**Hand-over after the visit to the rental firm**

They hire out plant for strip-out and concrete removal inside buildings, and want a remote-controlled tracked demolition robot with a jointed arm. Today men with hand breakers work under loose ceilings. Hirers change weekly, few read the manual, and machines come back battered. We plan 150 a year.

**Access**
- 780 mm wide at most when stowed, for doorways 800 mm clear.
- Stowed without a tool: within 3.3 m long and 1.6 m high.
- Goods lifts take 2,500 kg, with the heaviest tool aboard.
- It climbs stairs of 30 degrees with 170 mm risers.

**Work**
- Tools weigh up to 310 kg, with the centre of mass 0.5 m from the mounting face.
- The chisel reaches 4.5 m ahead of the turning centre and 4.5 m up, and works all round. Rooms are cramped, with beams and pipes overhead.
- Their tools bolt on with six M16, in two rows 236 mm apart at 100 mm pitch. The breaker's point is 1,150 mm from that face. It takes 65 l/min of oil at 150 bar through half-inch ISO 16028 couplings.

**Supply and surroundings**
- No exhaust: 22 kW from a 400 V three-phase, 63 A site socket.
- Up to 35 °C, with concrete dust, water spray and falling rubble.

**Safety and upkeep**
- A stop button, or a lost radio link, must bring everything to rest and keep the arm up, to performance level d.
- Yard fitters must change worn joints and battered outer parts with ordinary tools, and swap faulty controls without opening them on site.

**Money**
They will pay about €130,000, so we should build it for €60,000 or less.

**Our means**
We machine, fabricate, paint and assemble. Our suppliers cover foundry work, forging, extrusion, gears, most plastics processes, electronics, and standard hydraulic and electrical equipment.

The designer's answer:

**What the doorway and the tool demand**

The two hard facts pull against each other: a 780 mm body, and 310 kg held far outside it. At the brief's 4.5 m reach the tool's centre is 3.85 m from the turning centre. About the edge of the tracks that is 3.04 kN × 3.46 m = 10.5 kNm. The lift leaves 2,190 kg for the machine, which resists with at most 2,190 × 9.81 × 0.39 = 8.4 kNm. Ballast therefore can't save a machine that stands on its tracks alone.

I give it four outriggers. Their foot pins come down 996 mm to either side of the middle. They fold upright, and the feet then stay inside the tracks' width.

**An arm that works under beams and folds over its own hood**

Two links of about 1.4 m would meet the reach and cost less. With the tool's tilt, however, they leave one elbow height for each chisel point and angle. A third link lets the operator choose, so that he can pass below a beam. The links are 860, 1,700 and 850 mm. To stow, arm 1 leans back to 132 degrees, arm 2 lies forward from above the hood and arm 3 hangs down in front.

Arm 2's cylinder could sit on arm 1, where its stroke would also limit the elbow. I stand it on the turret instead. When arm 1 drops from 90 to 60 degrees, a level arm 2 then tips only about 9 degrees, which suits an operator who steers by eye. The cylinder also carries part of arm 1's load.

The price is that its stroke can't stop arm 2 from over-straightening in every pose. An inductive switch at the elbow does that. It trips 6 degrees before a welded stop bar would land, and the valves ramp shut within 4.

**Force at each joint**

The tools need oil, so oil drives arm, turret, legs and tracks. Normal pressure is 200 bar, with 250 bar as the peak. These are the loads with arm 1 at its lowest, 32 degrees, arms 2 and 3 stretched out level, and link masses estimated:

- **Elbow:** about 13 kNm. The 100 mm cylinder pushes 157 kN on a least lever of 140 mm, which gives 22 kNm.
- **Arm 1:** its 100 mm cylinder must pull 59 kN (9.2 kNm over 155 mm). It can pull 108 kN.
- **Arm 3:** about 5.1 kNm. An 80 mm cylinder gives 100 kN × 76 mm = 7.6 kNm at its worst angle.
- **Tool tilt:** about 1.9 kNm, against an estimated 3.5 kNm through the links.
- **Slew:** a floor 5 degrees out of level asks about 1.8 kNm. The 800 Nm motor and the 70:14 gearing give 4 kNm at most. The tooth force is then 4,000 / 0.175 / cos 20° = 24 kN, and the motor's bearings take 30 kN.
- **Slewing ring:** about 21 kNm of tilt puts 4 × 21 / (20 × 0.52) = 8 kN on the worst of its 20 M16 studs, well inside their preload of about 100 kN.
- **Outriggers:** with the load to one side, two feet share 22.3 kN. Each leg presses down with 100 kN × 119 mm / 855 mm = 14 kN. An arm over one corner may need all of that, so this case must be calculated with the longer legs; the holding valves keep the leg up to 17 kN.
- **Tracks:** the stair needs 2,270 × 9.81 × sin 30° = 11.1 kN. Two drives of 1,200 Nm on a 145 mm radius pull 16.6 kN.

**Eight cylinders from two bores**

Two cylinders are 100 mm and six are 80 mm, so the yard stocks two sets of seals. The barrels are S355 tube. At 250 bar the 7.5 mm wall of the larger one sees a hoop stress of 25 × 100 / 15 = 167 N/mm². A gland thread of 104 mm would leave only 5.5 mm in that 115 mm tube, so the head stays 125 mm across and the rest is turned down. This puts no weld between the gland and the wall.

Load-holding valves sit on both ports of every cylinder. A burst hose or a dead supply leaves the arm where it is.

**Joints for hard hire**

The pins are hardened 42CrMo4, 50 or 40 mm thick, in phosphor bronze bushes everywhere but at the feet. At peak pressure a 50 mm pin shears at 196,000 / (2 × 1,963) = 50 N/mm². The bushes sit at the ends of each cylinder eye's cross tube, beside the fork plates, so the pin hardly bends. Grease enters through the pin's head and leaves between the bushes. One M12 bolt frees the end cap.

**Plate, casting or moulding at 150 a year**

Arms, legs, brackets and chassis are laser-cut S355, welded into boxes and then bored or milled. Cast arms would need a pattern for each, spread over few machines. Arm 2's bottom plate turns up to meet the top plate near the wrist, which closes the box against the twist of slewing.

The turret's base is the exception. It needs a rim, a thick middle over the slewing ring and dozens of pads, which would mean much welding and distortion. One sand casting in ductile iron gives them all. Its upper pads are milled at a single height, and its walls have draft.

The hood, flanks and doors are 4 mm ASA, thermoformed. Curved steel panels would need press tools, and injection moulds cost more than this volume bears. The doors bulge out level with the tracks and take the scrapes; each comes off with six screws. The tail is welded 3 mm steel with louvres. The leg covers are pressed from 2.5 mm DC01, since four per machine make 600 a year.

**Power unit, heat and dust**

Motor, bell housing and pump are 880 mm long. The turret is 752 mm wide inside its doors, so they lie lengthwise. The pump gives 52 cm³ × 1,465 rpm = 76 l/min. At 200 bar that would take 25 kW, so it has a power limiter.

The cooler and the electrical cabinet each get their own air duct. The cabinet's 85 W, carried off by 25 m³/h of outside air, warm it by about 11 K. That makes 46 °C on a 35 °C day, and the soft starter is rated to 50 °C.

**Stopping, and swapping controls**

The stop button and the radio's stop contacts open both channels of a safety relay. This drops the motor's contactor and the valve supply. The unloading valve opens, the spools centre and the brakes close.

Turret and chassis use the same sealed control module, held by two screws and plugs. Motor, pump, travel drives, slewing ring, rotary union, valves and switchgear are bought.

**Hoses past the elbow**

Hoses leave beside the arm's foot, bow round arm 1's knee and follow both sides of arm 2 in clamps. Each must be as long as its joint's worst pose asks; the model gives only their routes. A rotary union with a slip ring feeds the chassis.

**Building and servicing**

The undercarriage comes first, then the slewing ring with the base casting. Power unit, tank, arm foot, cabinet and valves follow, then the arm. Hoses are laid and tested before the covers close. The oil filter, breather and level sensor lift out under the right hood, which hinges up once two screws are out.

**Check against the brief**

- **Width:** 780 mm as drawn, exactly the limit. Tracks and doors need tolerances that run only inward.
- **Stowed size:** met, about 3.0 m long and 1.44 m high, within 3.3 m and 1.6 m.
- **Lift:** met, 1,960 + 310 = 2,270 kg of 2,500 kg. The longer legs must stay within the rest.
- **Stairs:** pull met. The chassis ends start 200 mm up, so the tracks meet a 170 mm riser first. Balance on the flight needs a sum for nose up and nose down, and then a test.
- **Reach:** met, 0.48 + 0.86 × cos 32° + 1.70 + 0.85 + 0.11 + 1.15 = 5.0 m ahead and 5.2 m up, against 4.5 m.
- **310 kg tool:** arms 1 to 3 have the force. Tilt force and weld stresses are to be tested.
- **All-round work:** missed, and the weakest point. At full side reach, arm and tool pull about 14 kNm past the foot line. The rest of the machine holds 1,585 × 9.81 × 0.996 = 15.5 kNm. That leaves a tenth in hand, and few hirers will read the load chart that heavy tools need. Rather than add ballast, I must lengthen the legs until the feet stand 1.15 m out: the machine then holds 1,585 × 9.81 × 1.15 = 17.9 kNm against 14 − 0.685 × 9.81 × 0.154 = 13.0 kNm. The legs must also fold steeper to pass the door, and their cylinders need more lever: 14 kN on a foot 1,015 mm out from its pivot asks 14 × 1,015 / 100 = 142 mm, where they now have about 120. That takes a longer stroke and a higher base pin, and their room under the slewing arm has to be worked out.
- **Tool fit and oil:** fit met, with the six-bolt pattern and the couplings; flow met, 75 l/min against 65. With a pump efficiency of about 0.9, the motor gives those 65 l/min at 22 × 0.9 × 600 / 65 = 183 bar. Valve, hoses and couplings must be shown to lose less than the 33 bar to spare.
- **Supply:** met, 22 kW at 44 A from a 63 A socket.
- **35 °C, dust, spray and rubble:** to be tested. About 35 litres of oil pass the pump in half a minute, so much rests on the 8 kW cooler, and its heat balance comes first. A third less air through dusty filter mats would also overheat the soft starter.
- **Stop:** relay and radio are rated to level d; the whole chain, with its single contactor, is to be calculated to ISO 13849-1 and tested.
- **Upkeep:** met for covers, the turret's module and most pins. The pin at the base of arm 1's cylinder comes out only once the electrical cabinet beside it has been lifted away. The chassis module still lies partly under the turret's edge when that is slewed aside, so its exchange is to be tested. Pressed bushes need a puller. Switchgear is swapped only with its cabinet open; we must ask the firm whether that will do, or give the cabinet plugs.
- **Cost:** not costed; a priced parts list must show €60,000 or less before release. Plate weldments, thermoformed covers, two cylinder bores, shared modules and joints without angle sensors serve it.

Leaving out those sensors has a price: nothing stops an operator from folding the rear legs into the cable arm when the turret isn't straight. That can crush the live mains cable. Nor does anything stop him from reaching out with the legs up, and then the machine tips. Switches must tell the control modules when the turret is straight, the arm folded (or tucked in for travel, with a breaker on) and each foot down. The legs then rise only with the turret straight and the arm in, and arm and turret go out only with all four feet down; if a foot loses its ground, the arm can still draw in and the turret then turn back. Under a hanging arm 3 the breaker would meet the floor, hence the travel pose, whose balance is to be tested. Where the switches sit out of the rubble, and how their leads reach the modules, has to be worked out. Until then safety for hirers who don't read the manual is missed.

The model below still lacks two things, and both hold up its release:
- the longer legs
- the switches for feet, arm and turret

design.py (build123d, millimetres) builds the pieces and their assembly, and ends with product, the parts list, where each made piece names the folder of its shop programs. Its other words: bodies: what moves as one, the first standing still; joins: how the copies of a body hold; joints: a tree, each at 0 in the pose drawn; stops: copies that meet at the end of a range; loops: pins that close a linkage; couples: gears, screws, belts and cables; cables: drawn only; order: each copy with the way it comes from, and how far; show: about six seconds of the product at work; yearly: how many are made in a year; spec: the ratings, loads, sizes and flows of such a product; drives: what moves each axis; tools: tool points with their payload; tolerances: datums, sizes and fits that matter, by piece. Part 1 of 6:

FILE: design.py
"""Remote-controlled tracked demolition robot: 22 kW, 780 mm wide, three-part arm, four outriggers.

Sizes are in the machine's own frame: x forward, y to its left, z up from the floor, the slew axis at x = y = 0.
Each link has a frame of its own, with x from its first pin to the next and y along the pins.
"""

import math
from collections import defaultdict
from contextlib import contextmanager
from functools import cache

from build123d import *


SLEW, ARM_1_ANGLE, ARM_2_ANGLE, ARM_3_ANGLE, TILT_ANGLE = 10, 122, 14, -69, -100
FRONT_LEG_ANGLES = (70, 54)

# Ranges: arm 1 and the legs above the horizontal, the others from the link before
ARM_1_RANGE, ARM_2_RANGE, ARM_3_RANGE, TILT_RANGE, LEG_RANGE = (32, 132), (-135, -15), (-110, 15), (-125, 35), (-28, 83)

# Tracks
WIDTH = 780
TRACK_WIDTH, TRACK_LINKS, TRACK_PITCH_R, TRACK_INNER_R, TRACK_BELT_R = 230, 64, 145, 135, 152
TRACK_Y = (WIDTH - TRACK_WIDTH) / 2
AXLE_Z, SPROCKET_X, IDLER_X = 170, -500, 580
SPROCKET_TEETH, SPROCKET_T, SPROCKET_TIP_R = 19, 25, 155
DRIVE_PILOT, DRIVE_CIRCLE, DRIVE_BOLTS, DRIVE_FLANGE, DRIVE_FLANGE_T, HUB_CIRCLE, HUB_BOLTS = 140, 210, 8, 232, 14, 166, 9
ROLLER_D, ROLLER_XS, IDLER_TRAVEL = 120, (-255, -65, 125, 315), 45
ROLLER_Z = AXLE_Z - TRACK_INNER_R + ROLLER_D / 2
FRAME_HALF, FRAME_T, FRAME_BOTTOM, FRAME_TOP, FRAME_REAR, FRAME_FRONT = 103, 8, 62, 266, -330, 615  # the nose stays 10 inside the belt with the idler right back
FRAME_INSIDE = FRAME_HALF - FRAME_T
FRAME_PAD_XS, FRAME_BOLT_ZS, FRAME_BOLT_SPAN, FRAME_PAD_T = (-160, 240), (146, 190), 80, 20
FRAME_COVER_SCREWS = [(x, 168) for x in (-250, -60, 140, 330)]
BULKHEAD_X, BULKHEAD_T, TENSIONER_PORT, YOKE_X, YOKE_T, YOKE_HALF = 26, 20, (85, AXLE_Z), 405, 25, 94
RAIL_XS, RAIL_HEIGHT, RAIL_T, RAIL_PLAY = (420, 612), 16, 12, 0.5  # the yoke slides between rails

# Chassis
CHASSIS_HALF_LENGTH, CHASSIS_HALF, CHASSIS_SIDE_T, CHASSIS_END_T = 745, 152, 12, 20
CHASSIS_BOTTOM, CHASSIS_TOP, BELLY_T, DECK_T, SEAT_T = 120, 342, 8, 10, 25
CHASSIS_INSIDE, CHASSIS_END_X = CHASSIS_HALF - CHASSIS_SIDE_T, CHASSIS_HALF_LENGTH - CHASSIS_END_T
BELLY_TOP, DECK_TOP = CHASSIS_BOTTOM + BELLY_T, CHASSIS_TOP + DECK_T
END_BOTTOM, END_TOP, BELLY_KNEE_XS, LASHING_EYE = 200, 420, (-600, 650), (192, 384)
TAIL_STEP_X, TAIL_STEP_R = -640, 60  # below the ends' lower edge the chassis stays 20 inside the tracks, so that these meet a riser of 190 first, either way
HAND_HOLE, BELLY_COVER_T, DRAIN_HOLE = (170, 100), 6, 30  # the first: half sizes of the opening under the rotary union
BELLY_COVER_SCREWS = [(x, y) for x in (-150, -50, 50, 150) for y in (-119, 119)] + [(x, 0) for x in (-189, 189)]
LID_X, LID_SCREWS = 495, [(x, y) for x in (-190, 190) for y in (-85, 85)]
LID_WINDOWS = [(-585, -325, 60), (325, 665, 90)]  # rear end, front end and corner radius; the deck beside them carries the outriggers' twist
BRIDGE_Z, BRIDGE_T = 205, 10
CHASSIS_VALVE_X, CHASSIS_VALVE_BOLTS = LID_X - 10, [(x, y) for x in (-125, 125) for y in (-50, 50)]
CHASSIS_MODULE_X = -388

# Outriggers
LEG_PIVOT, LEG_SPLAY, LEG_LENGTH = (875, 170, 330), 75, 890
LEG_RAM_BASE, LEG_RAM_EYE = (-64, 158), (665, 30)
LEG_HALF, LEG_SIDE_T, CHEEK_INSIDE, CHEEK_T = 60, 8, 68, 10
FOOT_LUG_HEIGHT, FOOT_LUG_BORE, FOOT_LUG_R = 54, 42, 38
FOOT_SOLE, FOOT_HEEL, FOOT_TOE, FOOT_WIDTH = 84, 80, 118, 130  # the first three: from the foot's pin
TOE_RAMP = 50  # over this length the sole rises to the toe, so that a folded foot stays inside the tracks
LEG_TIP_R, LEG_WEB_T, LEG_GUARD_LENGTH, LEG_GUARD_BEND = 46, 6, 345, 40
LEG_COVER_RISE, LEG_COVER_T, LEG_COVER_DRAFT = 100, 2.5, 4
LEG_COVER_SECTIONS = [(-480, 74, 42), (-390, 95, 64), (-270, 106, 76), (-130, 99, 68), (0, 85, 55), (110, 74, 46), (210, 65, 40)]  # inside: from the rod's eye, half width, radius of the shoulders
LEG_COVER_RIM = [(-465, 20, 20), (-300, -50, 300), (-50, 36, 300), (125, 36, 80), (190, 68, 20)]
LEG_COVER_SCREWS = [(x, y) for x in (-22, 22) for y in (-15, 15)]
BRACKET_BACK_T, BRACKET_BOTTOM, BRACKET_HOSE_Z, END_HOLE, CHEEK_HOLE = 20, 255, 304, 68, 60
SADDLE_R = 25  # where the horns of a bracket's cheeks run into the saddle between them
BRACKET_BOLT_YS, BRACKET_BOLT_ZS, BRACKET_DOWELS, DOWEL_D = (-120, -78, 78, 120), (232, 388), [(-110, 310), (110, 310)], 20

# Slewing ring and its drive
RING_Z, RING_TOP, RING_D, RACE_D, RING_PLAY, RING_BOLTS, OUTER_CIRCLE, INNER_CIRCLE = 375, 431, 560, 460, 0.3, 20, 520, 410
MODULE, RING_TEETH, PINION_TEETH, TOOTH_SHIFT, BACKLASH, PINION_WIDTH = 5, 70, 14, 0.3, 0.3, 42
PINION_BEARING, PINION_Z = -75, 378
SPLINES, PINION_BORE, SPLINE_D, SPLINE_WIDTH, SPLINE_SHORT, SLEW_SHAFT_D = 8, 32, 38, 6, 0.5, 45  # spline ISO 14, 8 x 32 x 38
RING_ACCESS_BEARING, RING_ACCESS_D = -55, 26  # slewing brings each of the inner ring's screws under this hole in the base plate
SLEW_MOTOR_BOLTS = [(x, y) for x in (-48, 48) for y in (-48, 48)]
UNION_D, UNION_CIRCLE, UNION_FLATS = 90, 112, 50

# Turret: the plan of its covers, the cast base plate and what stands on it
BODY_HALF, BODY_REAR, BODY_FRONT, BODY_LEAN, FRONT_GAP_HALF = 376, -738, 425, 40, 170
BASE_BOTTOM, BASE_FLOOR, PAD_Z, RIM_Z, RIM_T, NOSE_X = 437, 457, 465, 520, 12, 655
SEAM_Z, SEAM_GAP, HOOD_TOP, COVER_T, SLOT_HALF, SLOT_X = 815, 4, 935, 4, 132, -150
TAIL_SWEEP, TAIL_FLAT, HOOD_SHOULDERS, HOOD_DRAFTS = 78, 130, (150, 195, 420), (0.06, 0.06, 0.14)  # the last two: at tail, side and front
DOOR_OUTLINE = [(150, 534, 30), (-530, 534, 40), (-606, 745, 60), (-570, 807, 30), (30, 800, 80), (225, 682, 30)]
DOOR_FIELD = [(10, 612, 20), (-455, 600, 30), (-505, 738, 30), (-10, 738, 30)]
DOOR_SCREWS = [(135, 548), (-190, 548), (-515, 548), (-560, 792), (-270, 789), (15, 786)]
FLANK_SCREWS = [(200, 544), (200, 789)]
GRILLE_T, GRILLE_FOLDS, GRILLE_RAIL_T = 3, [(BODY_REAR, 70), (-718, 92), (-672, 324)], 5  # the middle column's edge, and both ends of a wing
VENT_SPAN, VENT_ZS, VENT_HEIGHT = (14, 222), (546, 611, 676, 741), 50  # along a wing: 400 cm2 behind the cooler, and as much behind the motor's fan
LOUVRE_T, LOUVRE_FLANGE, LOUVRE_REACH, LOUVRE_SLOPE = 2, 13, 18, 20
GRILLE_SIDE_SCREW, GRILLE_RAIL_BOLT = (-566, 546), (-568, 346)  # its four corners are screwed to the side frames
GRILLE_SCREW_ZS, STOP_BUTTON_Z, STOP_BUTTON_HOLE = (550, 690), 765, 22.5
SIDE_FRAME_T, SIDE_FRAME_TOP, SIDE_FRAME_BOLT_Y, SIDE_FRAME_BOLT_XS = 4, 806, 342, (-544, -128, 120)
STRAP_XS, STRAP_T = (-470, -195), 8
HINGE_Y, HINGE_SCREW_YS, HINGE_WIDTH, HINGE_T, KNUCKLE_D = SLOT_HALF - SEAM_GAP / 2, (16, 34), 56, 4, 14  # over each strap, on the seams between spine and hoods
HOOD_LUG_XS, HOOD_LUG_T, HOOD_LUG_TURN = (-330, 165), 20, 14  # they hold the hood's lower edge, so many degrees up its shoulder
MOUNT_D, MOUNT_H, UNIT_MOUNT_D, UNIT_MOUNT_H, CRADLE_T = 36, 25, 50, 30, 12
DECK_Z, CRADLE_Z = PAD_Z + MOUNT_H, PAD_Z + UNIT_MOUNT_H
MOTOR_FACE, MOTOR_Y, MOTOR_HEIGHT, BELL_LENGTH, PUMP_LENGTH = -140, 186, 160, 180, 185
SHAFT_Z = CRADLE_Z + CRADLE_T + MOTOR_HEIGHT
MOTOR_FEET = [(x, y) for x in (-108, -362) for y in (-127, 127)]  # IEC 160L: 108 behind the flange, 254 by 254
UNIT_MOUNTS = [(-74, 56), (-74, 316), (-672, 215), (-672, 62)]  # far enough apart that all stay pressed on a stair
TANK_AT, TANK_LENGTH, TANK_WIDTH, TANK_HEIGHT, TANK_T, TANK_FLOOR_T = (-290, -153), 430, 310, 355, 3, 5
TANK_FEET, PLUG_IN_FLOOR = [(x, y) for x in (-231, 231) for y in (-50, 55)], (-140, 0)
COOLER_AT, COOLER_FEET = (-600, -169), [(30, -128), (30, 128), (-75, 0)]
CABINET_AT, CABINET_LENGTH, CABINET_DEPTH, CABINET_HEIGHT, CABINET_T, CABINET_FLOOR_T = (121, -274), 310, 148, 294, 2.5, 6
CABINET_FEET, BASE_EARTH_AT = [(-173, -58), (-173, 19), (174, -70), (174, 94)], (335, -314)  # wide enough apart for its height
INTAKE_AT, INTAKE_SIZE, INTAKE_WALL, INTAKE_LENGTH, INTAKE_MITRES = (-6, 224), 100, 2, 65, (22, -7.5)  # the cabinet's air duct, cut to face the right flank's corner
INTAKE_WINDOW, FAN_PLATE = 96, 120
INTAKE_HOLES, INTAKE_HOLE_D = [(19 * i, 19 * k) for i in range(-2, 3) for k in range(-2, 3)], 15  # 44 cm2 in the flank, inside the seal
VALVE_AT, VALVE_BOLTS = (300, 250), [(x, y) for x in (-56, 56) for y in (-40, 40)]
GREASE_PUMP_AT, FILL_PUMP_AT, REAR_POST_BOLT_X, REAR_POST_BOLT_YS = (348, -188), (356, -252), -690, (-10, 10)
LAMP_FOOT, LAMP_RISE, LAMP_BOLTS = (485, 225), 105, [(-32, -20), (-32, 20)]
CABLE_ARM_LINE, CABLE_ARM_HALF, CABLE_ARM_T, TRAY_T = [(-470, 985), (-796, 1120), (-1056, 1020)], 32, 5, 6
MAINS_D, MAINS_HOLE, CABLE_ARM_BOLTS = 20, 40, [(x, y) for x in (-28, 28) for y in (-52, 52)]

# Control module
BOARD_LENGTH, BOARD_WIDTH, BOARD_T, BOARD_Z = 140, 90, 1.6, 9
BOARD_HOLES = [(x, y) for x in (-65, 65) for y in (-40, 40)]
CASE_LENGTH, CASE_WIDTH, CASE_HEIGHT, CASE_WALL, CASE_CORNER = 176, 102, 54, 3, 8
CASE_SCREWS = [(x * (CASE_LENGTH / 2 - CASE_CORNER), y * (CASE_WIDTH / 2 - CASE_CORNER)) for x in (-1, 1) for y in (-1, 1)]
CASE_EARS = [(-98, -25), (98, 25)]

# Arm: pins in the frame of the link that carries them
ARM_FOOT, RAM_1_BASE, RAM_2_BASE = (480, 610), (225, 640), (690, 580)
ARM_1_LENGTH, RAM_1_EYE = 860, (960, 128)
HORN_FACE, HORN_BEARING, HORN_TIP_ALONG, HORN_TIP_R = 88, -25, 228, 18  # the horn's front edge lies so far from the elbow's pin, and faces so many degrees off arm 1's line
ARM_2_LENGTH, RAM_2_EYE, RAM_3_BASE = 1700, (285, -70), (920, -135)
ARM_2_RAMP, ARM_2_DRAIN_D = [(1440, -38), (1555, 20)], 10  # the bottom plate rises over the horn of the folded arm 3 to the box's end wall
ARM_3_LENGTH, RAM_3_EYE, RAM_4_BASE, LINK_PIVOT = 850, (140, -125), (0, 235), (680, 20)
LINK_TIE, LINK_TIE_D = (142, 8), 25
LINK_LENGTH, RAM_4_EYE, PUSH_LINK_LENGTH, HOLDER_SPAN, HOLDER_DEPTH = 330, (200, 50), 260, 190, 85
NARROW_INSIDE, WIDE_INSIDE, LINK_INSIDE = 60, 76, 78  # half widths between the side plates
ARM_SIDE_T, ARM_WEB_T, LINK_T, FOOT_PLATE_T, HOLDER_PLATE_T, ARM_2_TOP = 10, 8, 15, 25, 20, 92
FOOT_REAR_BOLTS, FOOT_FRONT_BOLTS = [(x, y) for x in (122, 170) for y in (-124, -44, 44, 124)], [(x, y) for x in (345, 430, 515, 600) for y in (-124, 124)]
FOOT_PLATE_BOLTS = FOOT_REAR_BOLTS + FOOT_FRONT_BOLTS
FOOT_FRONT_X, FOOT_NECK = RAM_2_BASE[0], (608, 590, 80)  # the foot's base runs on under the pin of arm 2's cylinder, and its cheeks dip under that one's valve
TOOL_BOLTS = [(z, y) for z in (-5, 95, 195) for y in (-118, 118)]
ARM_1_CLAMP, ARM_2_CLAMPS, HOSE_PITCH, CLAMP_BOLT_SPAN, CLAMP_T = (330, -9), [(370, 22), (900, 22), (1300, 22)], 27, 96, 35
CLAMP_RISER_T = 25  # under the foremost clamps, for a hand round the tool's couplings
ARM_LAMP_X, LIFTING_EYE_X, LIFTING_EYE_T, SHACKLE_HOLE = 900, 340, 20, 32
STOP_ALONG, STOP_BAR = 76, 40  # a square bar inside arm 2 backs up the elbow switch, and would land so far along the horn's front edge

# Pins, bushes, collars and bosses, by the pin's diameter
PIN_PLAY, WELD_GAP, PIN_HEAD, KEEPER_D, KEEPER_SUNK, KEEPER_NOTCH = 0.05, 0.4, 10, 6, 8, 8
BUSH_PRESS, BUSH_CLOSES = 0.08, 0.06  # the press fit, and what it takes off the bush's bore
BUSH_D, BUSH_LENGTH, EYE_WIDTH, EYE_R = {50: 60, 40: 48}, {50: 34, 40: 29}, {50: 70, 40: 60}, {50: 50, 40: 44}
COLLAR_D, BOSS_D, CAP_D = {50: 80, 40: 68}, {50: 90, 40: 76}, {50: 68, 40: 56}
LONG_PIN, MID_PIN, SHORT_PIN, ARM_BOSS, LEG_BOSS = 200, 172, 132, 150, 134
NARROW_TUBE, LEG_TUBE = 2 * NARROW_INSIDE - 2, 2 * (LEG_HALF - LEG_SIDE_T) - 2  # an eye's cross tube fills its fork, with 1 mm of play a side

# Cylinders, by their bore
TUBE_D, ROD_D, PIN_D = {100: 115, 80: 92}, {100: 56, 80: 45}, {100: 50, 80: 40}
EYE_FOOT, END_CAP_T, PISTON_LENGTH, ROD_THREAD = {100: 50, 80: 42}, {100: 14, 80: 12}, {100: 48, 80: 46}, {100: 36, 80: 30}
CAP_SPIGOT, GLAND_INSIDE, GLAND_FLANGE, GLAND_THREAD, THREAD_PITCH, SLIDE_PLAY = 6, 58, 14, 30, 2, 0.1
HEAD_D, HEAD_LENGTH, HEAD_TAPER, HEAD_BLEND, HEAD_CHAMFER = {100: 125, 80: 100}, 78, 20, 20, 1.5  # the barrel is thicker round the gland's thread and the port beside it
PORT_D, PORT_HEIGHT, PORT_THREAD, PORT_FROM_CAP, GUARD_RISE, GUARD_T, GUARD_POSTS = 24, 12, 16.66, 17, 90, 3, (110, 170)  # ports G3/8
ROD_GUARD_RISE, ROD_GUARD_LENGTH, ROD_GUARD_SCREWS = 85, 335, [(0, -15), (0, 15)]
RAMS = {"Arm 1": (100, 767, 395), "Arm 2": (100, 770, 512), "Arm 3": (80, 614, 337), "Tilt": (80, 550, 302), "Leg": (80, 518, 282)}  # bore, closed length, stroke
WORKING_BAR, PEAK_BAR, STROKE_SECONDS = 200, 250, {"Arm 1": 5, "Arm 2": 5, "Arm 3": 4, "Tilt": 3, "Leg": 5}

CLEARANCE = {3: 3.4, 4: 4.5, 5: 5.5, 6: 6.6, 8: 9, 10: 11, 12: 13.5, 16: 17.5}
PITCH = {4: 0.7, 5: 0.8, 6: 1, 8: 1.25, 10: 1.5, 12: 1.75, 16: 2}

S355, S235, DC01, ASA = "structural steel S355", "mild steel S235", "steel DC01", "ASA"
ORANGE, BLACK, GREY, LEG_GREY = "#e2571b paint", "#232426 paint", "#45474b paint", "#66696d paint"
COVER_GREY, DOOR_BLUE, DARK_PLASTIC = "#4b4c51 plastic", "#1477bd plastic", "#2a2b2e plastic"


# ---------------------------------------------------------------- Sketching

def eye(x, y, r):
    """A point of an outline that the edge goes round at radius r."""
    return (x, y, r, "eye")


def polar(r, angle, origin=(0, 0)):
    return (origin[0] + r * math.cos(math.radians(angle)), origin[1] + r * math.sin(math.radians(angle)))


def bolt_circle(d, count, start=0):
    return [polar(d / 2, start + 360 * k / count) for k in range(count)]


def shifted(points, origin):
    return [(origin[0] + x, origin[1] + y) for x, y in points]


def outline(points):
    """A face through corners (x, y), rounded corners (x, y, radius) and eyes."""
    if sum(a[0] * b[1] - b[0] * a[1] for a, b in zip(points, [*points[1:], points[0]])) < 0:
        points = points[::-1]
    nodes = [(Vector(p[0], p[1]), p[2] if len(p) == 4 else 0, p[2] if len(p) == 3 else 0) for p in points]
    runs = []
    for (a, ra, _), (b, rb, _) in zip(nodes, [*nodes[1:], nodes[0]]):
        way = (b - a).normalized().rotate(Axis.Z, math.degrees(math.asin((ra - rb) / (b - a).length)))
        out = Vector(way.Y, -way.X)
        runs.append([a + out * ra, b + out * rb, way])
    for before, after, (_, _, radius) in zip([runs[-1], *runs], runs, nodes):
        back = radius * math.tan(math.radians(before[2].get_angle(after[2])) / 2)
        before[1], after[0] = before[1] - before[2] * back, after[0] + after[2] * back
    edges = []
    for run, after in zip(runs, [*runs[1:], runs[0]]):
        edges.append(Edge.make_line(run[0], run[1]))
        if (after[0] - run[1]).length > 1e-6:
            edges.append(Edge.make_tangent_arc(run[1], run[2], after[0]))
    return Face(Wire(edges))


def corners_of(x0, x1, y0, y1, r=0):
    return [(x0, y0, r), (x1, y0, r), (x1, y1, r), (x0, y1, r)]


def panel(*sizes):
    return outline(corners_of(*sizes))


def slot(a, b, width):
    return outline([eye(*a, width / 2), eye(*b, width / 2)])


def drawn_in(corners, by):
    """The rounded corners of a convex outline, moved inward."""
    at = [Vector(x, y) for x, y, _ in corners]
    centre = sum(at, Vector()) / len(at)
    normals = [Vector(-(b - a).Y, (b - a).X).normalized() for a, b in zip(at, [*at[1:], at[0]])]
    normals = [n if n.dot(centre - p) > 0 else -n for n, p in zip(normals, at)]
    moved = [p + (a + b) * (by / (1 + a.dot(b))) for p, a, b in zip(at, [normals[-1], *normals], normals)]
    return [(p.X, p.Y, corner[2] - by) for p, corner in zip(moved, corners)]


def strip(points, t, r):
    """The section of a bent sheet: one face runs through the points, the metal lies to their left, bends have the inside radius r."""
    at = [Vector(*p) for p in points]
    ways = [(b - a).normalized() for a, b in zip(at, at[1:])]
    lefts = [Vector(-w.Y, w.X) for w in ways]
    near, far = [], []
    for k, p in enumerate(at):
        a, b = lefts[max(k - 1, 0)], lefts[min(k, len(lefts) - 1)]
        q, turn = p + (a + b) * (t / (1 + a.dot(b))), a.cross(b).Z
        near.append((p.X, p.Y, 0 if abs(turn) < 1e-9 else r + t * (turn > 0)))
        far.append((q.X, q.Y, 0 if abs(turn) < 1e-9 else r + t * (turn < 0)))
    return outline(near + far[::-1])


def gear_outline(teeth, tip_r, root_r, thinner):
    """Involute teeth of 20 degrees, the first one on +x."""
    pressure, pitch_r = math.radians(20), MODULE * teeth / 2
    base_r = pitch_r * math.cos(pressure)
    involute = lambda angle: math.tan(angle) - angle
    half = (MODULE * (math.pi / 2 + 2 * TOOTH_SHIFT * math.tan(pressure)) - thinner) / (2 * pitch_r) + involute(pressure)
    start = max(base_r, root_r)
    flank = [(r, math.degrees(half - involute(math.acos(base_r / r)))) for r in (start + (tip_r - start) * (k / 4) ** 1.5 for k in range(5))]
    edges = []
    for centre in (360 * k / teeth for k in range(teeth)):
        rise, fall = [polar(r, centre - a) for r, a in flank], [polar(r, centre + a) for r, a in flank[::-1]]
        foot, heel, next_foot = (polar(root_r, centre + a) for a in (-flank[0][1], flank[0][1], 360 / teeth - flank[0][1]))
        edges += [Edge.make_spline([Vector(*p) for p in side]) for side in (rise, fall)]
        edges += [Edge.make_three_point_arc(rise[-1], polar(tip_r, centre), fall[0]), Edge.make_three_point_arc(heel, polar(root_r, centre + 180 / teeth), next_foot)]
        if start > root_r:
            edges += [Edge.make_line(foot, rise[0]), Edge.make_line(fall[-1], heel)]
    return Face(Wire(edges))


# ---------------------------------------------------------------- Features, for use inside BuildPart

def flat(z):
    """The plane at height z, with points as (x, y)."""
    return Plane.XY.offset(z)


def side(y):
    """The plane at y, with points as (x, z); it faces -y."""
    return Plane.XZ.offset(-y)


def across(x):
    """The plane at x, with points as (y, z); it faces +x."""
    return Plane.YZ.offset(x)


def posts(points, d, length, on=Plane.XY, mode=Mode.ADD):
    """Cylinders that stand on a plane, or go into it if the length is negative."""
    add([Solid.make_cylinder(d / 2, abs(length), Plane(on.from_local_coords((*p, min(length, 0))), x_dir=on.x_dir, z_dir=on.z_dir)) for p in points], mode=mode)


def holes(points, d, depth=None, on=Plane.XY):
    """Holes from a plane, as posts; right through, if no depth is given."""
    posts(points, d, depth or 2000, on if depth else on.offset(-1000), Mode.SUBTRACT)


def tapped(points, d, depth, on):
    """Blind holes for metric screws, into a plane from the side that it faces: the thread, and three pitches of tap drill."""
    core = (d - PITCH[d]) / 2 if d != 8 and d != 12 else {8: 3.4, 12: 5.1}[d]
    end = depth + 3 * PITCH[d]
    tool = Solid.revolve(half_section([(0, 0), (d / 2, 0), (d / 2, -depth), (core, -depth), (core, -end), (0, -end - core * math.tan(math.radians(20)))]), 360, Axis.Z)
    add([on.location * Pos(*p) * tool for p in points], mode=Mode.SUBTRACT)


def blind(points, d, depth, on):
    """Drilled holes with the drill's point, into a plane from the side that it faces."""
    tool = Solid.revolve(half_section([(0, 0), (d / 2, 0), (d / 2, -depth), (0, -depth - d / 2 / math.tan(math.radians(59)))]), 360, Axis.Z)
    add([on.location * Pos(*p) * tool for p in points], mode=Mode.SUBTRACT)


def window(face, on=Plane.XY, reach=1000):
    extrude(on * face, amount=reach, both=True, mode=Mode.SUBTRACT)


def block(x0, x1, y0, y1, z0, z1, r=0, mode=Mode.ADD):
    extrude(flat(z0) * panel(x0, x1, y0, y1, r), amount=z1 - z0, mode=mode)


def half_section(points):
    """The face that is revolved about z, through points (radius, z)."""
    return Plane.XZ * outline(points)


def ring_section(bore, d, z0, z1, edge):
    """A ring's half section, with all four edges chamfered."""
    a, b = bore / 2, d / 2
    return half_section([(a + edge, z0), (b - edge, z0), (b, z0 + edge), (b, z1 - edge), (b - edge, z1), (a + edge, z1), (a, z1 - edge), (a, z0 + edge)])


def hexagon(flats):
    return outline(bolt_circle(flats / math.cos(math.radians(30)), 6))


# ---------------------------------------------------------------- The list of pieces

PIECES = {}


def made(name, material, finish, **more):
    """Enters the piece that the function below builds."""
    PIECES[name] = {"folder": name.lower().replace(" ", "_"), "material": material, "finish": finish, **more}
    return lambda make: make


def bought(name, sold_as, finish, grams=None, material="steel", **more):
    PIECES[name] = {"bought": sold_as, "finish": finish, "material": material, **({"grams": grams} if grams else {}), **more}
    return lambda make: make


def threads(points, d, depth, on=Plane.XY, male=False, pitch=None):
    """Threads from a plane, as posts."""
    return [{"male": male, "d": d, "pitch": pitch or PITCH[d], "from": list(on.from_local_coords((*p, 0))), "to": list(on.from_local_coords((*p, depth)))} for p in points]


CENTRE = [(0, 0)]


# ---------------------------------------------------------------- Turret covers, thermoformed

def body_plan(rear=0, flank=0, front=0, inset=0):
    """The turret's plan, narrowed by so much at the tail, at the sides and in front, and then all round by inset."""
    half, shrink = BODY_HALF - flank, 1 - flank / BODY_HALF
    left = [(BODY_FRONT - front, 110 * shrink, 150 * shrink), (BODY_FRONT - 30 * shrink - front, half, 150 * shrink),
            (BODY_REAR + TAIL_SWEEP * shrink + rear, half, 100 * shrink), (BODY_REAR + rear, TAIL_FLAT * shrink, 250 * shrink)]
    return outline(drawn_in(left + [(x, -y, r) for x, y, r in left[::-1]], inset))


@cache
def body_skin(inset=0, beyond=0):
    """The walls between the base plate's rim and the hood, as one solid; the front leans back."""
    lean = BODY_LEAN / (SEAM_Z - RIM_Z)
    return Solid.make_loft([(flat(z) * body_plan(front=lean * (z - RIM_Z), inset=inset)).outer_wire() for z in (RIM_Z - beyond, SEAM_Z + beyond)], ruled=True)


def hood_row(angle, inset=0):
    """A level of the hood, so many degrees up its shoulders: its height, and how far its plan is narrowed."""
    height, turn = (HOOD_TOP - SEAM_Z) / math.sin(math.radians(84)), math.radians(angle)
    rise, reach = height * math.sin(turn), 1 - math.cos(turn)
    slope = math.atan2(height * math.cos(turn), 1.3 * HOOD_SHOULDERS[1] * math.sin(turn))
    rear, flank, front = (shoulder * reach + rise * draft for shoulder, draft in zip(HOOD_SHOULDERS, HOOD_DRAFTS))
    return SEAM_Z + rise - inset * math.cos(slope), (rear, flank, front + BODY_LEAN, inset * math.sin(slope))


@cache
def hood_skin(inset=0):
    """The hood as one solid: shoulders of a quarter ellipse, from the seam to a flat crown."""
    return Solid.make_loft([(flat(z) * body_plan(*narrowed)).outer_wire() for z, narrowed in (hood_row(angle, inset) for angle in range(0, 85, 7))])


def hood_edge(angle, inset=0):
    """A point (y, z) of the hood's section along its straight left side."""
    z, (_, flank, _, by) = hood_row(angle, inset)
    return Vector(BODY_HALF - flank - by, z)


def hood_screw(x, hand):
    """On the hood's shoulder over a lug, with z pointing out."""
    at, along = hood_edge(HOOD_LUG_TURN), hood_edge(HOOD_LUG_TURN + 1) - hood_edge(HOOD_LUG_TURN - 1)
    return Plane((x, hand * at.X, at.Y), x_dir=(1, 0, 0), z_dir=(0, hand * along.Y, -along.X))


def hood_hinge_holes(hand):
    return [(x, hand * (HINGE_Y + y)) for x in STRAP_XS for y in HINGE_SCREW_YS]


def hood_side(hand):
    with BuildPart() as hood:
        add(hood_skin())
        add(hood_skin(COVER_T), mode=Mode.SUBTRACT)
        block(-800, 500, hand * SLOT_HALF, hand * 400, SEAM_Z + SEAM_GAP / 2, 1000, mode=Mode.INTERSECT)
        holes(hood_hinge_holes(hand), CLEARANCE[6])
        for x in HOOD_LUG_XS:
            holes(CENTRE, CLEARANCE[8], 12, hood_screw(x, hand).offset(-8))
    return hood.part


@made("Left hood", ASA, COVER_GREY)
def make_left_hood():
    return hood_side(1)


@made("Right hood", ASA, COVER_GREY)
def make_right_hood():
    return hood_side(-1)


SPINE_WINDOW = panel(STRAP_XS[0] - 52, STRAP_XS[0] + 52, -76, 76, 12)
SPINE_SCREW_YS = [hand * (HINGE_Y - y) for hand in (1, -1) for y in HINGE_SCREW_YS]


@made("Hood spine", ASA, DARK_PLASTIC)
def make_hood_spine():
    with BuildPart() as spine:
        add(hood_skin())
        add(hood_skin(COVER_T), mode=Mode.SUBTRACT)
        block(-800, SLOT_X, SEAM_GAP - SLOT_HALF, SLOT_HALF - SEAM_GAP, SEAM_Z + SEAM_GAP / 2, 1000, mode=Mode.INTERSECT)
        window(SPINE_WINDOW)
        holes([(x, y) for x in STRAP_XS for y in SPINE_SCREW_YS], CLEARANCE[6])
    return spine.part


HOOD_HINGE, HINGE_PIN_D = "hinge 56 x 84, die-cast, for M6 screws, opens to 180 degrees", 6


def hinge_half(sense, knuckles):
    """Its leaf lies toward y of that sense; knuckles: from and to along x."""
    half, r = HINGE_WIDTH / 2, KNUCKLE_D / 2
    with BuildPart() as part:
        block(-half, half, sense * (r + 1), sense * (HINGE_SCREW_YS[-1] + 8), 0, HINGE_T, 3)
        for x0, x1 in knuckles:
            extrude(across(x0) * outline([eye(0, r + 0.5, r), (sense * (r + 3), 0), (sense * (r + 3), HINGE_T)]), amount=x1 - x0, dir=(1, 0, 0))
        holes([(0, sense * y) for y in HINGE_SCREW_YS], CLEARANCE[6])
    return part.part


@bought("Hinge base", HOOD_HINGE, BLACK, 70, "zinc")
def make_hinge_base():
    with BuildPart() as base:
        add(hinge_half(-1, [(-25, -11), (11, 25)]))
        posts([(0, KNUCKLE_D / 2 + 0.5)], HINGE_PIN_D, 22, across(-11))
    return base.part


@bought("Hinge leaf", HOOD_HINGE, BLACK, 60, "zinc")
def make_hinge_leaf():
    with BuildPart() as leaf:
        add(hinge_half(1, [(-10.8, 10.8)]))
        holes([(0, KNUCKLE_D / 2 + 0.5)], HINGE_PIN_D + 0.06, on=Plane.YZ)
    return leaf.part


WALL_ZS = (RIM_Z + SEAM_GAP / 2, SEAM_Z - SEAM_GAP / 2)
FLANK_REAR = -664
SERVICE_WINDOW = outline([(120, 568, 30), (-505, 568, 30), (-560, 772, 30), (10, 766, 60), (175, 672, 30)])


INTAKE_END = Plane((INTAKE_LENGTH, 0, 0), x_dir=(*polar(1, 90 - INTAKE_MITRES[0]), 0), z_dir=(1, *[-math.tan(math.radians(angle)) for angle in INTAKE_MITRES]))
INTAKE_ROOT = Pos(CABINET_AT[0] + CABINET_LENGTH / 2, CABINET_AT[1] + INTAKE_AT[0], DECK_Z + CABINET_FLOOR_T + INTAKE_AT[1])
INTAKE_SEAT = Plane(INTAKE_ROOT * INTAKE_END.location).offset(CABINET_T)


def square(size, r):
    return panel(-size / 2, size / 2, -size / 2, size / 2, r)


def flank(hand):
    with BuildPart() as wall:
        add(body_skin())
        add(body_skin(COVER_T), mode=Mode.SUBTRACT)
        block(FLANK_REAR, 500, hand * FRONT_GAP_HALF, hand * 400, *WALL_ZS, mode=Mode.INTERSECT)
        window(SERVICE_WINDOW, Plane.XZ)
        holes(DOOR_SCREWS + FLANK_SCREWS + [GRILLE_SIDE_SCREW], CLEARANCE[8], 20, side(hand * BODY_HALF + 10))
        if hand == -1:
            holes(INTAKE_HOLES, INTAKE_HOLE_D, 50, INTAKE_SEAT)  # the cabinet breathes outside air
    return wall.part


@made("Left flank", ASA, COVER_GREY)
def make_left_flank():
    return flank(1)


@made("Right flank", ASA, COVER_GREY)
def make_right_flank():
    return flank(-1)


def door_form(hand, inset=0):
    """A door's outer face, or the tool's with an inset: a rim, a raised shield and a sunken field."""
    rim, crown, field, lean = BODY_HALF + COVER_T - inset, WIDTH / 2 - inset, BODY_HALF + COVER_T + 3 - inset, inset / 5
    with BuildPart() as form:
        loft([side(hand * y) * outline(drawn_in(DOOR_OUTLINE, -by)) for y, by in ((rim - 4, 60), (rim, 30))], ruled=True)
        loft([side(hand * y) * outline(drawn_in([(x, z, by + radius) for x, z, _ in DOOR_OUTLINE], by + lean)) for y, by, radius in ((rim, 26, 30), (crown, 50, 16))], ruled=True)
        loft([side(hand * y) * outline(drawn_in(DOOR_FIELD, by - lean)) for y, by in ((crown, -4), (field, 12))], ruled=True, mode=Mode.SUBTRACT)
    return form.part


def door(hand):
    with BuildPart() as shield:
        add(door_form(hand))
        add(door_form(hand, COVER_T), mode=Mode.SUBTRACT)
        extrude(Plane.XZ * outline(DOOR_OUTLINE), amount=WIDTH, both=True, mode=Mode.INTERSECT)
        holes(DOOR_SCREWS, CLEARANCE[8], on=Plane.XZ)
        if hand == -1:
            holes([SWITCH_AT], SWITCH_WINDOW, on=Plane.XZ)  # the main switch's handle
    return shield.part


@made("Left door", ASA, DOOR_BLUE)
def make_left_door():
    return door(1)


@made("Right door", ASA, DOOR_BLUE)
def make_right_door():
    return door(-1)


# ---------------------------------------------------------------- Grille, welded from steel sheet

FRAME_Y = BODY_HALF - COVER_T
TONGUE_KNEE, TONGUE_END, TONGUE_HEIGHT, GRILLE_RETURN = (-598, FRAME_Y - SIDE_FRAME_T), GRILLE_SIDE_SCREW[0] + 14, 46, 24
LOUVRE_ZS = [z - LOUVRE_FLANGE - 1 for z in VENT_ZS] + [VENT_ZS[-1] + VENT_HEIGHT + 1]


def wing(hand):
    """The outside of a wing at the middle of its slots, with y up and z pointing out."""
    (x0, y0), (x1, y1) = GRILLE_FOLDS[1:]
    along = Vector(x1 - x0, hand * (y1 - y0)).normalized()
    return Plane(Vector(x0, hand * y0) + along * sum(VENT_SPAN) / 2, x_dir=along * -hand, z_dir=Vector(-hand * along.Y, hand * along.X))


@made("Grille", S235, BLACK)
def make_grille():
    """A middle column between two sunken wings. Their ends are folded in behind the flanks, and reach the side frames with a tongue."""
    left, half = [*GRILLE_FOLDS, TONGUE_KNEE, (TONGUE_END, TONGUE_KNEE[1])], (VENT_SPAN[1] - VENT_SPAN[0]) / 2
    with BuildPart() as grille:
        extrude(flat(WALL_ZS[0]) * strip(left[::-1] + [(x, -y) for x, y in left], GRILLE_T, GRILLE_T), amount=SIDE_FRAME_TOP - WALL_ZS[0], dir=(0, 0, 1))
        for hand in (1, -1):
            (x0, y0), (x1, y1) = GRILLE_FOLDS[-1], TONGUE_KNEE
            fold = Plane((x0, hand * y0, WALL_ZS[0]), x_dir=(x1 - x0, hand * (y1 - y0), 0), z_dir=(hand * (y1 - y0), x0 - x1, 0))
            window(panel(GRILLE_RETURN, 200, TONGUE_HEIGHT, 400, 8), fold, 40)
            for z in VENT_ZS:
                window(panel(-half, half, z, z + VENT_HEIGHT, 6), wing(hand), 6)
        holes([(0, z) for z in GRILLE_SCREW_ZS], CLEARANCE[8], on=Plane.YZ)
        holes([(0, STOP_BUTTON_Z)], STOP_BUTTON_HOLE, on=Plane.YZ)
        holes([GRILLE_SIDE_SCREW], WELD_NUT_HOLE, on=Plane.XZ)
    return grille.part


@made("Louvre", S235, BLACK)
def make_louvre():
    """Welded on above each slot and below the last; it sheds rubble and water."""
    with BuildPart() as blade:
        extrude(Plane.YZ * strip([(LOUVRE_FLANGE, 0), (0, 0), (-LOUVRE_REACH * math.tan(math.radians(LOUVRE_SLOPE)), LOUVRE_REACH)][::-1], LOUVRE_T, LOUVRE_T), amount=(VENT_SPAN[1] - VENT_SPAN[0]) / 2, both=True)
    return blade.part


@made("Grille rail", S235, BLACK)
def make_grille_rail():
    """Stiffens the grille's top edge, and ties it to the upper lips of both side frames."""
    end, (x, y) = GRILLE_RAIL_BOLT[0] + 13, GRILLE_RAIL_BOLT
    inner = [(0, y - 16, 0), (-608, y - 16, 40), (-657, 298, 30), (-704, 80, 60)]
    with BuildPart() as rail:
        extrude(body_plan(inset=COVER_T + 2) & panel(-800, end, -400, 400), amount=GRILLE_RAIL_T)
        extrude(body_plan() & panel(-800, FLANK_REAR - SEAM_GAP, -400, 400), amount=GRILLE_RAIL_T)
        window(outline(inner + [(a, -b, r) for a, b, r in inner[::-1]]))
        holes([(x, y), (x, -y)], CLEARANCE[8])
    return rail.part


# ---------------------------------------------------------------- Standard screws

def hex_bolt(d, length):
    flats, head = {8: (13, 5.3), 10: (16, 6.4), 12: (18, 7.5), 16: (24, 10)}[d]
    corner = flats / math.sqrt(3)
    with BuildPart() as bolt:
        extrude(hexagon(flats), amount=head)
        revolve(half_section([(0, 0), (flats / 2, 0), (corner + 1, 0.1 * d), (corner + 1, head - 0.1 * d), (flats / 2, head), (0, head)]), Axis.Z, mode=Mode.INTERSECT)
        revolve(half_section([(0, 0), (d / 2, 0), (d / 2, 0.6 - length), (d / 2 - 0.6, -length), (0, -length)]), Axis.Z)
    return bolt.part


def cap_screw(d, length):
    head, key = {4: (7, 3), 5: (8.5, 4), 6: (10, 5), 8: (13, 6), 10: (16, 8), 12: (18, 10), 16: (24, 14)}[d]
    with BuildPart() as screw:
        revolve(half_section([(0, d), (head / 2 - d / 10, d), (head / 2, 0.9 * d), (head / 2, 0), (d / 2, 0), (d / 2, 0.5 - length), (d / 2 - 0.5, -length), (0, -length)]), Axis.Z)
        extrude(flat(0.45 * d) * hexagon(key), amount=d, mode=Mode.SUBTRACT)
    return screw.part


def button_screw(d, length):
    head, height, key = {5: (9.5, 2.75, 3), 6: (10.5, 3.3, 4), 8: (14, 4.4, 5)}[d]
    with BuildPart() as screw:
        revolve(half_section([(0, height), (0.35 * head, height, 0.3 * d), (head / 2, 0.66), (head / 2, 0), (d / 2, 0), (d / 2, 0.6 - length), (d / 2 - 0.6, -length), (0, -length)]), Axis.Z)
        extrude(flat(0.4 * height) * hexagon(key), amount=height, mode=Mode.SUBTRACT)
    return screw.part


def pan_screw(d, length):
    with BuildPart() as screw:
        revolve(half_section([(0, 0.8 * d), (0.95 * d, 0.8 * d, 0.5 * d), (0.95 * d, 0), (d / 2, 0), (d / 2, d / 2 - length), (d / 4, -length), (0, -length)]), Axis.Z)
        block(-d / 2, d / 2, -d / 10, d / 10, 0.35 * d, d, mode=Mode.SUBTRACT)
        block(-d / 10, d / 10, -d / 2, d / 2, 0.35 * d, d, mode=Mode.SUBTRACT)
    return screw.part


WASHER_T, WASHER_M16_T, LOCK_WASHER_T, CLINCH_HOLE, STANDOFF_HOLE, STANDOFF_LENGTH, WELD_NUT_HOLE, WELD_NUT_T = 1.6, 3, 2.5, 6.4, 7.1, 6, 10.5, 6.5


def washer(bore, d, t):
    with BuildPart() as part:
        posts(CENTRE, d, t)
        holes(CENTRE, bore)
    return part.part


def hex_nut(d, flats, height):
    corner, edge = flats / math.sqrt(3) + 0.6, 0.13 * d
    with BuildPart() as nut:
        extrude(hexagon(flats), amount=height)
        revolve(half_section([(d / 2, 0), (flats / 2, 0), (corner, edge), (corner, height - edge), (flats / 2, height), (d / 2, height)]), Axis.Z, mode=Mode.INTERSECT)
    return nut.part


@bought("Washer M6", "ISO7089 M6", "zinc steel")
def make_washer_m6():
    return washer(6.4, 12, WASHER_T)


@bought("Washer M8", "ISO7089 M8", "zinc steel")
def make_washer_m8():
    return washer(8.4, 16, WASHER_T)


@bought("Washer M16", "ISO7089 M16", "zinc steel")
def make_washer_m16():
    return washer(17, 30, WASHER_M16_T)


@bought("Clinch nut M5", "CLINCH M5", "zinc steel")
def make_clinch_nut_m5():
    with BuildPart() as nut:
        posts(CENTRE, 8.7, 2)
        posts(CENTRE, CLINCH_HOLE, -0.9)
        holes(CENTRE, 5)
    return nut.part

@bought("Standoff M5", f"STANDOFF M5x{STANDOFF_LENGTH}", "zinc steel")
def make_standoff_m5():
    with BuildPart() as standoff:
        posts(CENTRE, STANDOFF_HOLE, STANDOFF_LENGTH)
        holes(CENTRE, 5)
    return standoff.part


@bought("Weld nut M8", "weld nut DIN 929 M8", "steel", 6, threads=threads(CENTRE, 8, WELD_NUT_T))
def make_weld_nut_m8():
    with BuildPart() as nut:
        extrude(hexagon(14), amount=WELD_NUT_T)
        revolve(ring_section(6, 17, 0, WELD_NUT_T, 1.8), Axis.Z, mode=Mode.INTERSECT)
        posts(CENTRE, WELD_NUT_HOLE - 0.1, 1.8 + 0.8, flat(-0.8))
        holes(CENTRE, 8)
    return nut.part


@bought("Lock washer M12", "wedge-locking washer pair DIN 25201, for M12", "zinc steel", 3)
def make_lock_washer_m12():
    return washer(13, 19.5, LOCK_WASHER_T)


@bought("Nut M6", "ISO4032 M6", "zinc steel")
def make_nut_m6():
    return hex_nut(6, 10, 5.2)


@bought("Nut M12", "ISO4032 M12", "zinc steel")
def make_nut_m12():
    return hex_nut(12, 18, 10.8)


@bought("Nut M16", "ISO4032 M16", "zinc steel")
def make_nut_m16():
    return hex_nut(16, 24, 14.8)


@bought("Set screw M8x12", "ISO4026 M8x12", "blackened steel")
def make_set_screw_m8x12():
    with BuildPart() as screw:
        revolve(half_section([(0, 0), (4, 0), (4, -11.4), (3.4, -12), (0, -12)]), Axis.Z)
        extrude(hexagon(4), amount=-4.7, mode=Mode.SUBTRACT)
    return screw.part


@bought("Keeper", "spring pin ISO 8752 6x16", "blackened steel", 2, "spring steel")
def make_keeper():
    with BuildPart() as keeper:
        revolve(ring_section(3.6, KEEPER_D, 0, 16, 0.4), Axis.Z)
    return keeper.part


def o_ring(bore, cord):
    with BuildPart() as ring:
        Torus((bore + cord) / 2, cord / 2)
    return ring.part


STANDARDS = {"Bolt": "ISO4017", "Cap screw": "ISO4762", "Button screw": "ISO7380", "Tapping screw": "TAPPING"}


# ---------------------------------------------------------------- Hinges: pins, bushes, bosses and collars

NIPPLE_THREAD, GREASE_WAY, CROSS_HOLE = 12, 9, 4


def grease_hole_z(length):
    """In the middle of the pin."""
    return -length / 2


def keeper_at(d):
    """The spring pin in a collar's face that keeps the pin from turning."""
    return (-(d + COLLAR_D[d]) / 4, 0)


def pin(d, length):
    """Headed pin, notched for its keeper. Grease comes through the head and leaves between the bushes; a cap is bolted to the other end."""
    r, head, way, bottom = (d - PIN_PLAY) / 2, CAP_D[d] / 2, GREASE_WAY / 2, grease_hole_z(length) - 4
    with BuildPart() as part:
        revolve(half_section([(0, -length), (r - 1, -length), (r, 2 - length), (r, 0), (head, 0), (head, PIN_HEAD - 3), (head - 3, PIN_HEAD), (5, PIN_HEAD),
                              (5, PIN_HEAD - NIPPLE_THREAD), (way, PIN_HEAD - NIPPLE_THREAD), (way, bottom), (0, bottom - way * math.tan(math.radians(20)))]), Axis.Z)
        tapped(CENTRE, 12, 20, Plane((0, 0, -length), z_dir=(0, 0, -1)))
        holes([(0, grease_hole_z(length))], CROSS_HOLE, d, Plane.YZ)
        window(slot(keeper_at(d), (-d, 0), KEEPER_NOTCH))
    return part.part


def pin_cap(d):
    with BuildPart() as cap:
        revolve(half_section([(CLEARANCE[12] / 2, 0), (CAP_D[d] / 2, 0), (CAP_D[d] / 2, PIN_HEAD - 3), (CAP_D[d] / 2 - 3, PIN_HEAD), (CLEARANCE[12] / 2, PIN_HEAD)]), Axis.Z)
    return cap.part


def bush(d):
    middle = BUSH_LENGTH[d] / 2
    with BuildPart() as part:
        revolve(ring_section(d + BUSH_CLOSES, BUSH_D[d] + BUSH_PRESS, 0, BUSH_LENGTH[d], 0.8), Axis.Z)
        posts(CENTRE, d + 2, 4, flat(middle - 2), Mode.SUBTRACT)  # grease groove
    return part.part


def boss(d, length):
    with BuildPart() as part:
        revolve(ring_section(BUSH_D[d], BOSS_D[d], -length / 2, length / 2, 1), Axis.Z)
    return part.part


def eye_tube(d, length):
    """Welded through an eye. Its bushes sit at its ends, beside the fork's plates, so that the pin is hardly bent; the room between them holds grease."""
    with BuildPart() as part:
        revolve(ring_section(BUSH_D[d], COLLAR_D[d], -length / 2, length / 2, 1), Axis.Z)
    return part.part


def collar(d, inside, pin_length):
    """Carries a pin in a side plate, from beside the moving part to the pin's end. Both collars of a fork can take the keeper."""
    length = pin_length / 2 - inside
    with BuildPart() as part:
        revolve(ring_section(d, COLLAR_D[d], 0, length, 1), Axis.Z)
        blind([keeper_at(d)], KEEPER_D, KEEPER_SUNK, flat(length))
    return part.part


def seat(at, d):
    """Cuts the hole that a collar or boss is welded into."""
    holes(at, d + WELD_GAP)


@bought("Grease nipple", "grease nipple DIN 71412 A M10x1", "zinc steel", 7, threads=threads(CENTRE, 10, -6, male=True, pitch=1))
def make_grease_nipple():
    with BuildPart() as nipple:
        extrude(hexagon(11), amount=4)
        revolve(half_section([(0, -6), (5, -6), (5, 0), (2.4, 0), (2.4, 6), (3.25, 7.5), (2, 10), (0, 10)]), Axis.Z)
    return nipple.part


PIN_STEEL = "alloy steel 42CrMo4"


@made("Pin 50x200", PIN_STEEL, "blackened steel")
def make_pin_50x200():
    return pin(50, LONG_PIN)


@made("Pin 50x172", PIN_STEEL, "blackened steel")
def make_pin_50x172():
    return pin(50, MID_PIN)


@made("Pin 40x200", PIN_STEEL, "blackened steel")
def make_pin_40x200():
    return pin(40, LONG_PIN)


@made("Pin 40x172", PIN_STEEL, "blackened steel")
def make_pin_40x172():
    return pin(40, MID_PIN)


@made("Pin 40x132", PIN_STEEL, "blackened steel")
def make_pin_40x132():
    return pin(40, SHORT_PIN)


@made("Pin cap 50", S355, "blackened steel")
def make_pin_cap_50():
    return pin_cap(50)


@made("Bush 50", "phosphor bronze", "phosphor bronze")
def make_bush_50():
    return bush(50)


@made("Pin cap 40", S355, "blackened steel")
def make_pin_cap_40():
    return pin_cap(40)


@made("Bush 40", "phosphor bronze", "phosphor bronze")
def make_bush_40():
    return bush(40)


@made("Arm boss 50", S355, ORANGE)
def make_arm_boss_50():
    return boss(50, ARM_BOSS)


@made("Arm boss 40", S355, ORANGE)
def make_arm_boss_40():
    return boss(40, ARM_BOSS)


@made("Leg boss", S355, LEG_GREY)
def make_leg_boss():
    return boss(40, LEG_BOSS)


@made("Eye tube 50x150", S355, GREY)
def make_eye_tube_50x150():
    return eye_tube(50, ARM_BOSS)


@made("Eye tube 50x118", S355, GREY)
def make_eye_tube_50x118():
    return eye_tube(50, NARROW_TUBE)


@made("Eye tube 40x150", S355, GREY)
def make_eye_tube_40x150():
    return eye_tube(40, ARM_BOSS)


@made("Eye tube 40x134", S355, GREY)
def make_eye_tube_40x134():
    return eye_tube(40, LEG_BOSS)


@made("Eye tube 40x118", S355, GREY)
def make_eye_tube_40x118():
    return eye_tube(40, NARROW_TUBE)


@made("Eye tube 40x102", S355, GREY)
def make_eye_tube_40x102():
    return eye_tube(40, LEG_TUBE)


COLLARS = {"Fork collar 50": (50, ARM_BOSS / 2 + 1, LONG_PIN),
           "Mid collar 50": (50, NARROW_INSIDE, MID_PIN),
           "Fork collar 40": (40, ARM_BOSS / 2 + 1, LONG_PIN),
           "Mid collar 40": (40, NARROW_INSIDE, MID_PIN),
           "Leg collar": (40, EYE_WIDTH[40] / 2 + 1, SHORT_PIN),
           "Leg ram collar": (40, LEG_HALF - LEG_SIDE_T, SHORT_PIN),
           "Cheek collar": (40, LEG_BOSS / 2 + 1, MID_PIN)}  # pin, half the gap, length of the pin


@made("Fork collar 50", S355, ORANGE)
def make_fork_collar_50():
    return collar(*COLLARS["Fork collar 50"])


@made("Mid collar 50", S355, ORANGE)
def make_mid_collar_50():
    return collar(*COLLARS["Mid collar 50"])


@made("Fork collar 40", S355, ORANGE)
def make_fork_collar_40():
    return collar(*COLLARS["Fork collar 40"])


@made("Mid collar 40", S355, ORANGE)
def make_mid_collar_40():
    return collar(*COLLARS["Mid collar 40"])


@made("Leg collar", S355, LEG_GREY)
def make_leg_collar():
    return collar(*COLLARS["Leg collar"])


@made("Leg ram collar", S355, LEG_GREY)
def make_leg_ram_collar():
    return collar(*COLLARS["Leg ram collar"])


@made("Cheek collar", S355, GREY)
def make_cheek_collar():
    return collar(*COLLARS["Cheek collar"])


# ---------------------------------------------------------------- Cylinders: z from the base pin along the rod, y along the pins

def tube_length(ram):
    bore, _, stroke = RAMS[ram]
    return CAP_SPIGOT + PISTON_LENGTH[bore] + stroke + GLAND_INSIDE


def rod_length(ram):
    """From the piston's shoulder to the eye."""
    bore, closed, _ = RAMS[ram]
    return closed - 2 * EYE_FOOT[bore] - END_CAP_T[bore] - CAP_SPIGOT - PISTON_LENGTH[bore]


def port_zs(ram):
    return (PORT_FROM_CAP, tube_length(ram) - GLAND_INSIDE)


PORT_HOLE, PORT_SUNK, PORT_BORE, PORT_PITCH, PORT_STUD_LENGTH = 14, 2, 8, 1.337, 12  # G3/8 port
ROD_SPIGOT_SHORT, SEAL_SQUEEZE, SPANNER_HOLE, SET_SCREW_Z = 1, 0.9, (7, 7), 14.5
ROOT_FACE, TUBE_BEVEL = 1.5, 3.5  # of the weld at the end cap
LAND_RISE, LAND_LENGTH, LAND_RING, LAND_RING_Z, RELIEF = 1.5, 9, (2, 3.2), -6, 4  # the rod's land and O-ring in the piston
PISTON_SEAL, ROD_SEAL, WIPER, O_RING = (7.5, 12), (5, 8), (4, 4), (2.8, 4.5)  # depth and width of the grooves
BACK_UP_T = 1.4  # a hard ring behind the gland's O-ring keeps it out of the gap
WIPER_OPENING, WIPER_HEIGHT = 2.5, 7  # the gland's mouth stands so far off the rod, and the wiper's lip out through it
PISTON_SEAL_Z, ROD_SEAL_Z, WIPER_Z, O_RING_Z = 21, -22, 8, -47  # from the piston's rear and the barrel's mouth
RELIEF_R, RELIEF_FLOOR, RELIEF_DEPTH, RELIEF_Z, SEAL_LEAD_IN = 3, 1, 0.25, -GLAND_THREAD - 1.5, 8  # the barrel's thread runs out in a round groove, and a cone leads the seals on into the bore


def barrel(ram):
    """Honed tube, turned down behind a thick head that is threaded for the gland."""
    bore, length = RAMS[ram][0], tube_length(ram)
    r, out, head, thread = bore / 2, TUBE_D[bore] / 2, HEAD_D[bore] / 2, bore / 2 + THREAD_PITCH
    relief = [(thread + RELIEF_DEPTH - RELIEF_R, length + RELIEF_Z + z) for z in (-RELIEF_FLOOR / 2, RELIEF_FLOOR / 2)]
    with BuildPart() as tube:
        revolve(half_section([(r, 0), (r + ROOT_FACE, 0), (out, TUBE_BEVEL), (out, length - HEAD_LENGTH - HEAD_TAPER, HEAD_BLEND), (head, length - HEAD_LENGTH), (head, length - HEAD_CHAMFER),
                              (head - HEAD_CHAMFER, length), (thread, length), (thread, length - GLAND_THREAD), (r, length - GLAND_THREAD - SEAL_LEAD_IN)]), Axis.Z)
        revolve(Plane.XZ * slot(*relief, 2 * RELIEF_R), Axis.Z, mode=Mode.SUBTRACT)
        holes([(0, z) for z in port_zs(ram)], PORT_HOLE, bore, Plane.YZ)
        holes([(0, z) for z in port_zs(ram)], PORT_D + WELD_GAP, head - out + PORT_SUNK, across(out - PORT_SUNK))
    return tube.part


def end_cap(bore):
    r, out, t = bore / 2 - 0.1, TUBE_D[bore] / 2, END_CAP_T[bore]
    with BuildPart() as cap:
        revolve(half_section([(0, -t), (out - 3, -t), (out, 3 - t), (out, -TUBE_BEVEL), (bore / 2 + ROOT_FACE, 0), (r, 0), (r, CAP_SPIGOT - 1), (r - 1, CAP_SPIGOT), (0, CAP_SPIGOT)]), Axis.Z)
    return cap.part


def lug(d, foot, bore, r):
    """An eye for a pin of diameter d, on a flat foot at x = -foot."""
    with BuildPart() as part:
        extrude(outline([eye(0, 0, r), (-foot, 0.7 * r), (-foot, -0.7 * r)]), amount=EYE_WIDTH[d] / 2, both=True)
        holes(CENTRE, bore)
    return part.part


EYE_BORE = {d: tube + WELD_GAP for d, tube in COLLAR_D.items()}


def gland_spanner_holes(bore):
    return bolt_circle((TUBE_D[bore] + ROD_D[bore]) / 2 + 4, 4, 45)


def gland(bore):
    """Screws into the barrel, whose mouth is at z = 0, and guides the rod."""
    r, out, thread, rod = (bore - SLIDE_PLAY) / 2, TUBE_D[bore] / 2, bore / 2 + THREAD_PITCH, ROD_D[bore] / 2
    with BuildPart() as part:
        revolve(half_section([(rod, -GLAND_INSIDE), (r - 5, -GLAND_INSIDE), (r - 5, 7 - GLAND_INSIDE), (r - 0.5, 7 - GLAND_INSIDE), (r, 8 - GLAND_INSIDE), (r, -GLAND_THREAD), (thread - 1.5, -GLAND_THREAD),
                              (thread, 1.5 - GLAND_THREAD), (thread, -4), (thread - 1.5, -4), (thread - 1.5, 0), (out, 0), (out, GLAND_FLANGE - 2), (out - 2, GLAND_FLANGE),
                              (rod + WIPER_OPENING, GLAND_FLANGE), (rod + WIPER_OPENING, WIPER_Z), (rod, WIPER_Z)]), Axis.Z)
        revolve(Plane.XZ * panel(r - O_RING[0], r + 1, O_RING_Z, O_RING_Z + O_RING[1] + BACK_UP_T), Axis.Z, mode=Mode.SUBTRACT)
        for (depth, width), z in ((ROD_SEAL, ROD_SEAL_Z), (WIPER, WIPER_Z)):
            posts(CENTRE, 2 * (rod + depth), width, flat(z), Mode.SUBTRACT)
        blind(gland_spanner_holes(bore), *SPANNER_HOLE, flat(GLAND_FLANGE))
    return part.part
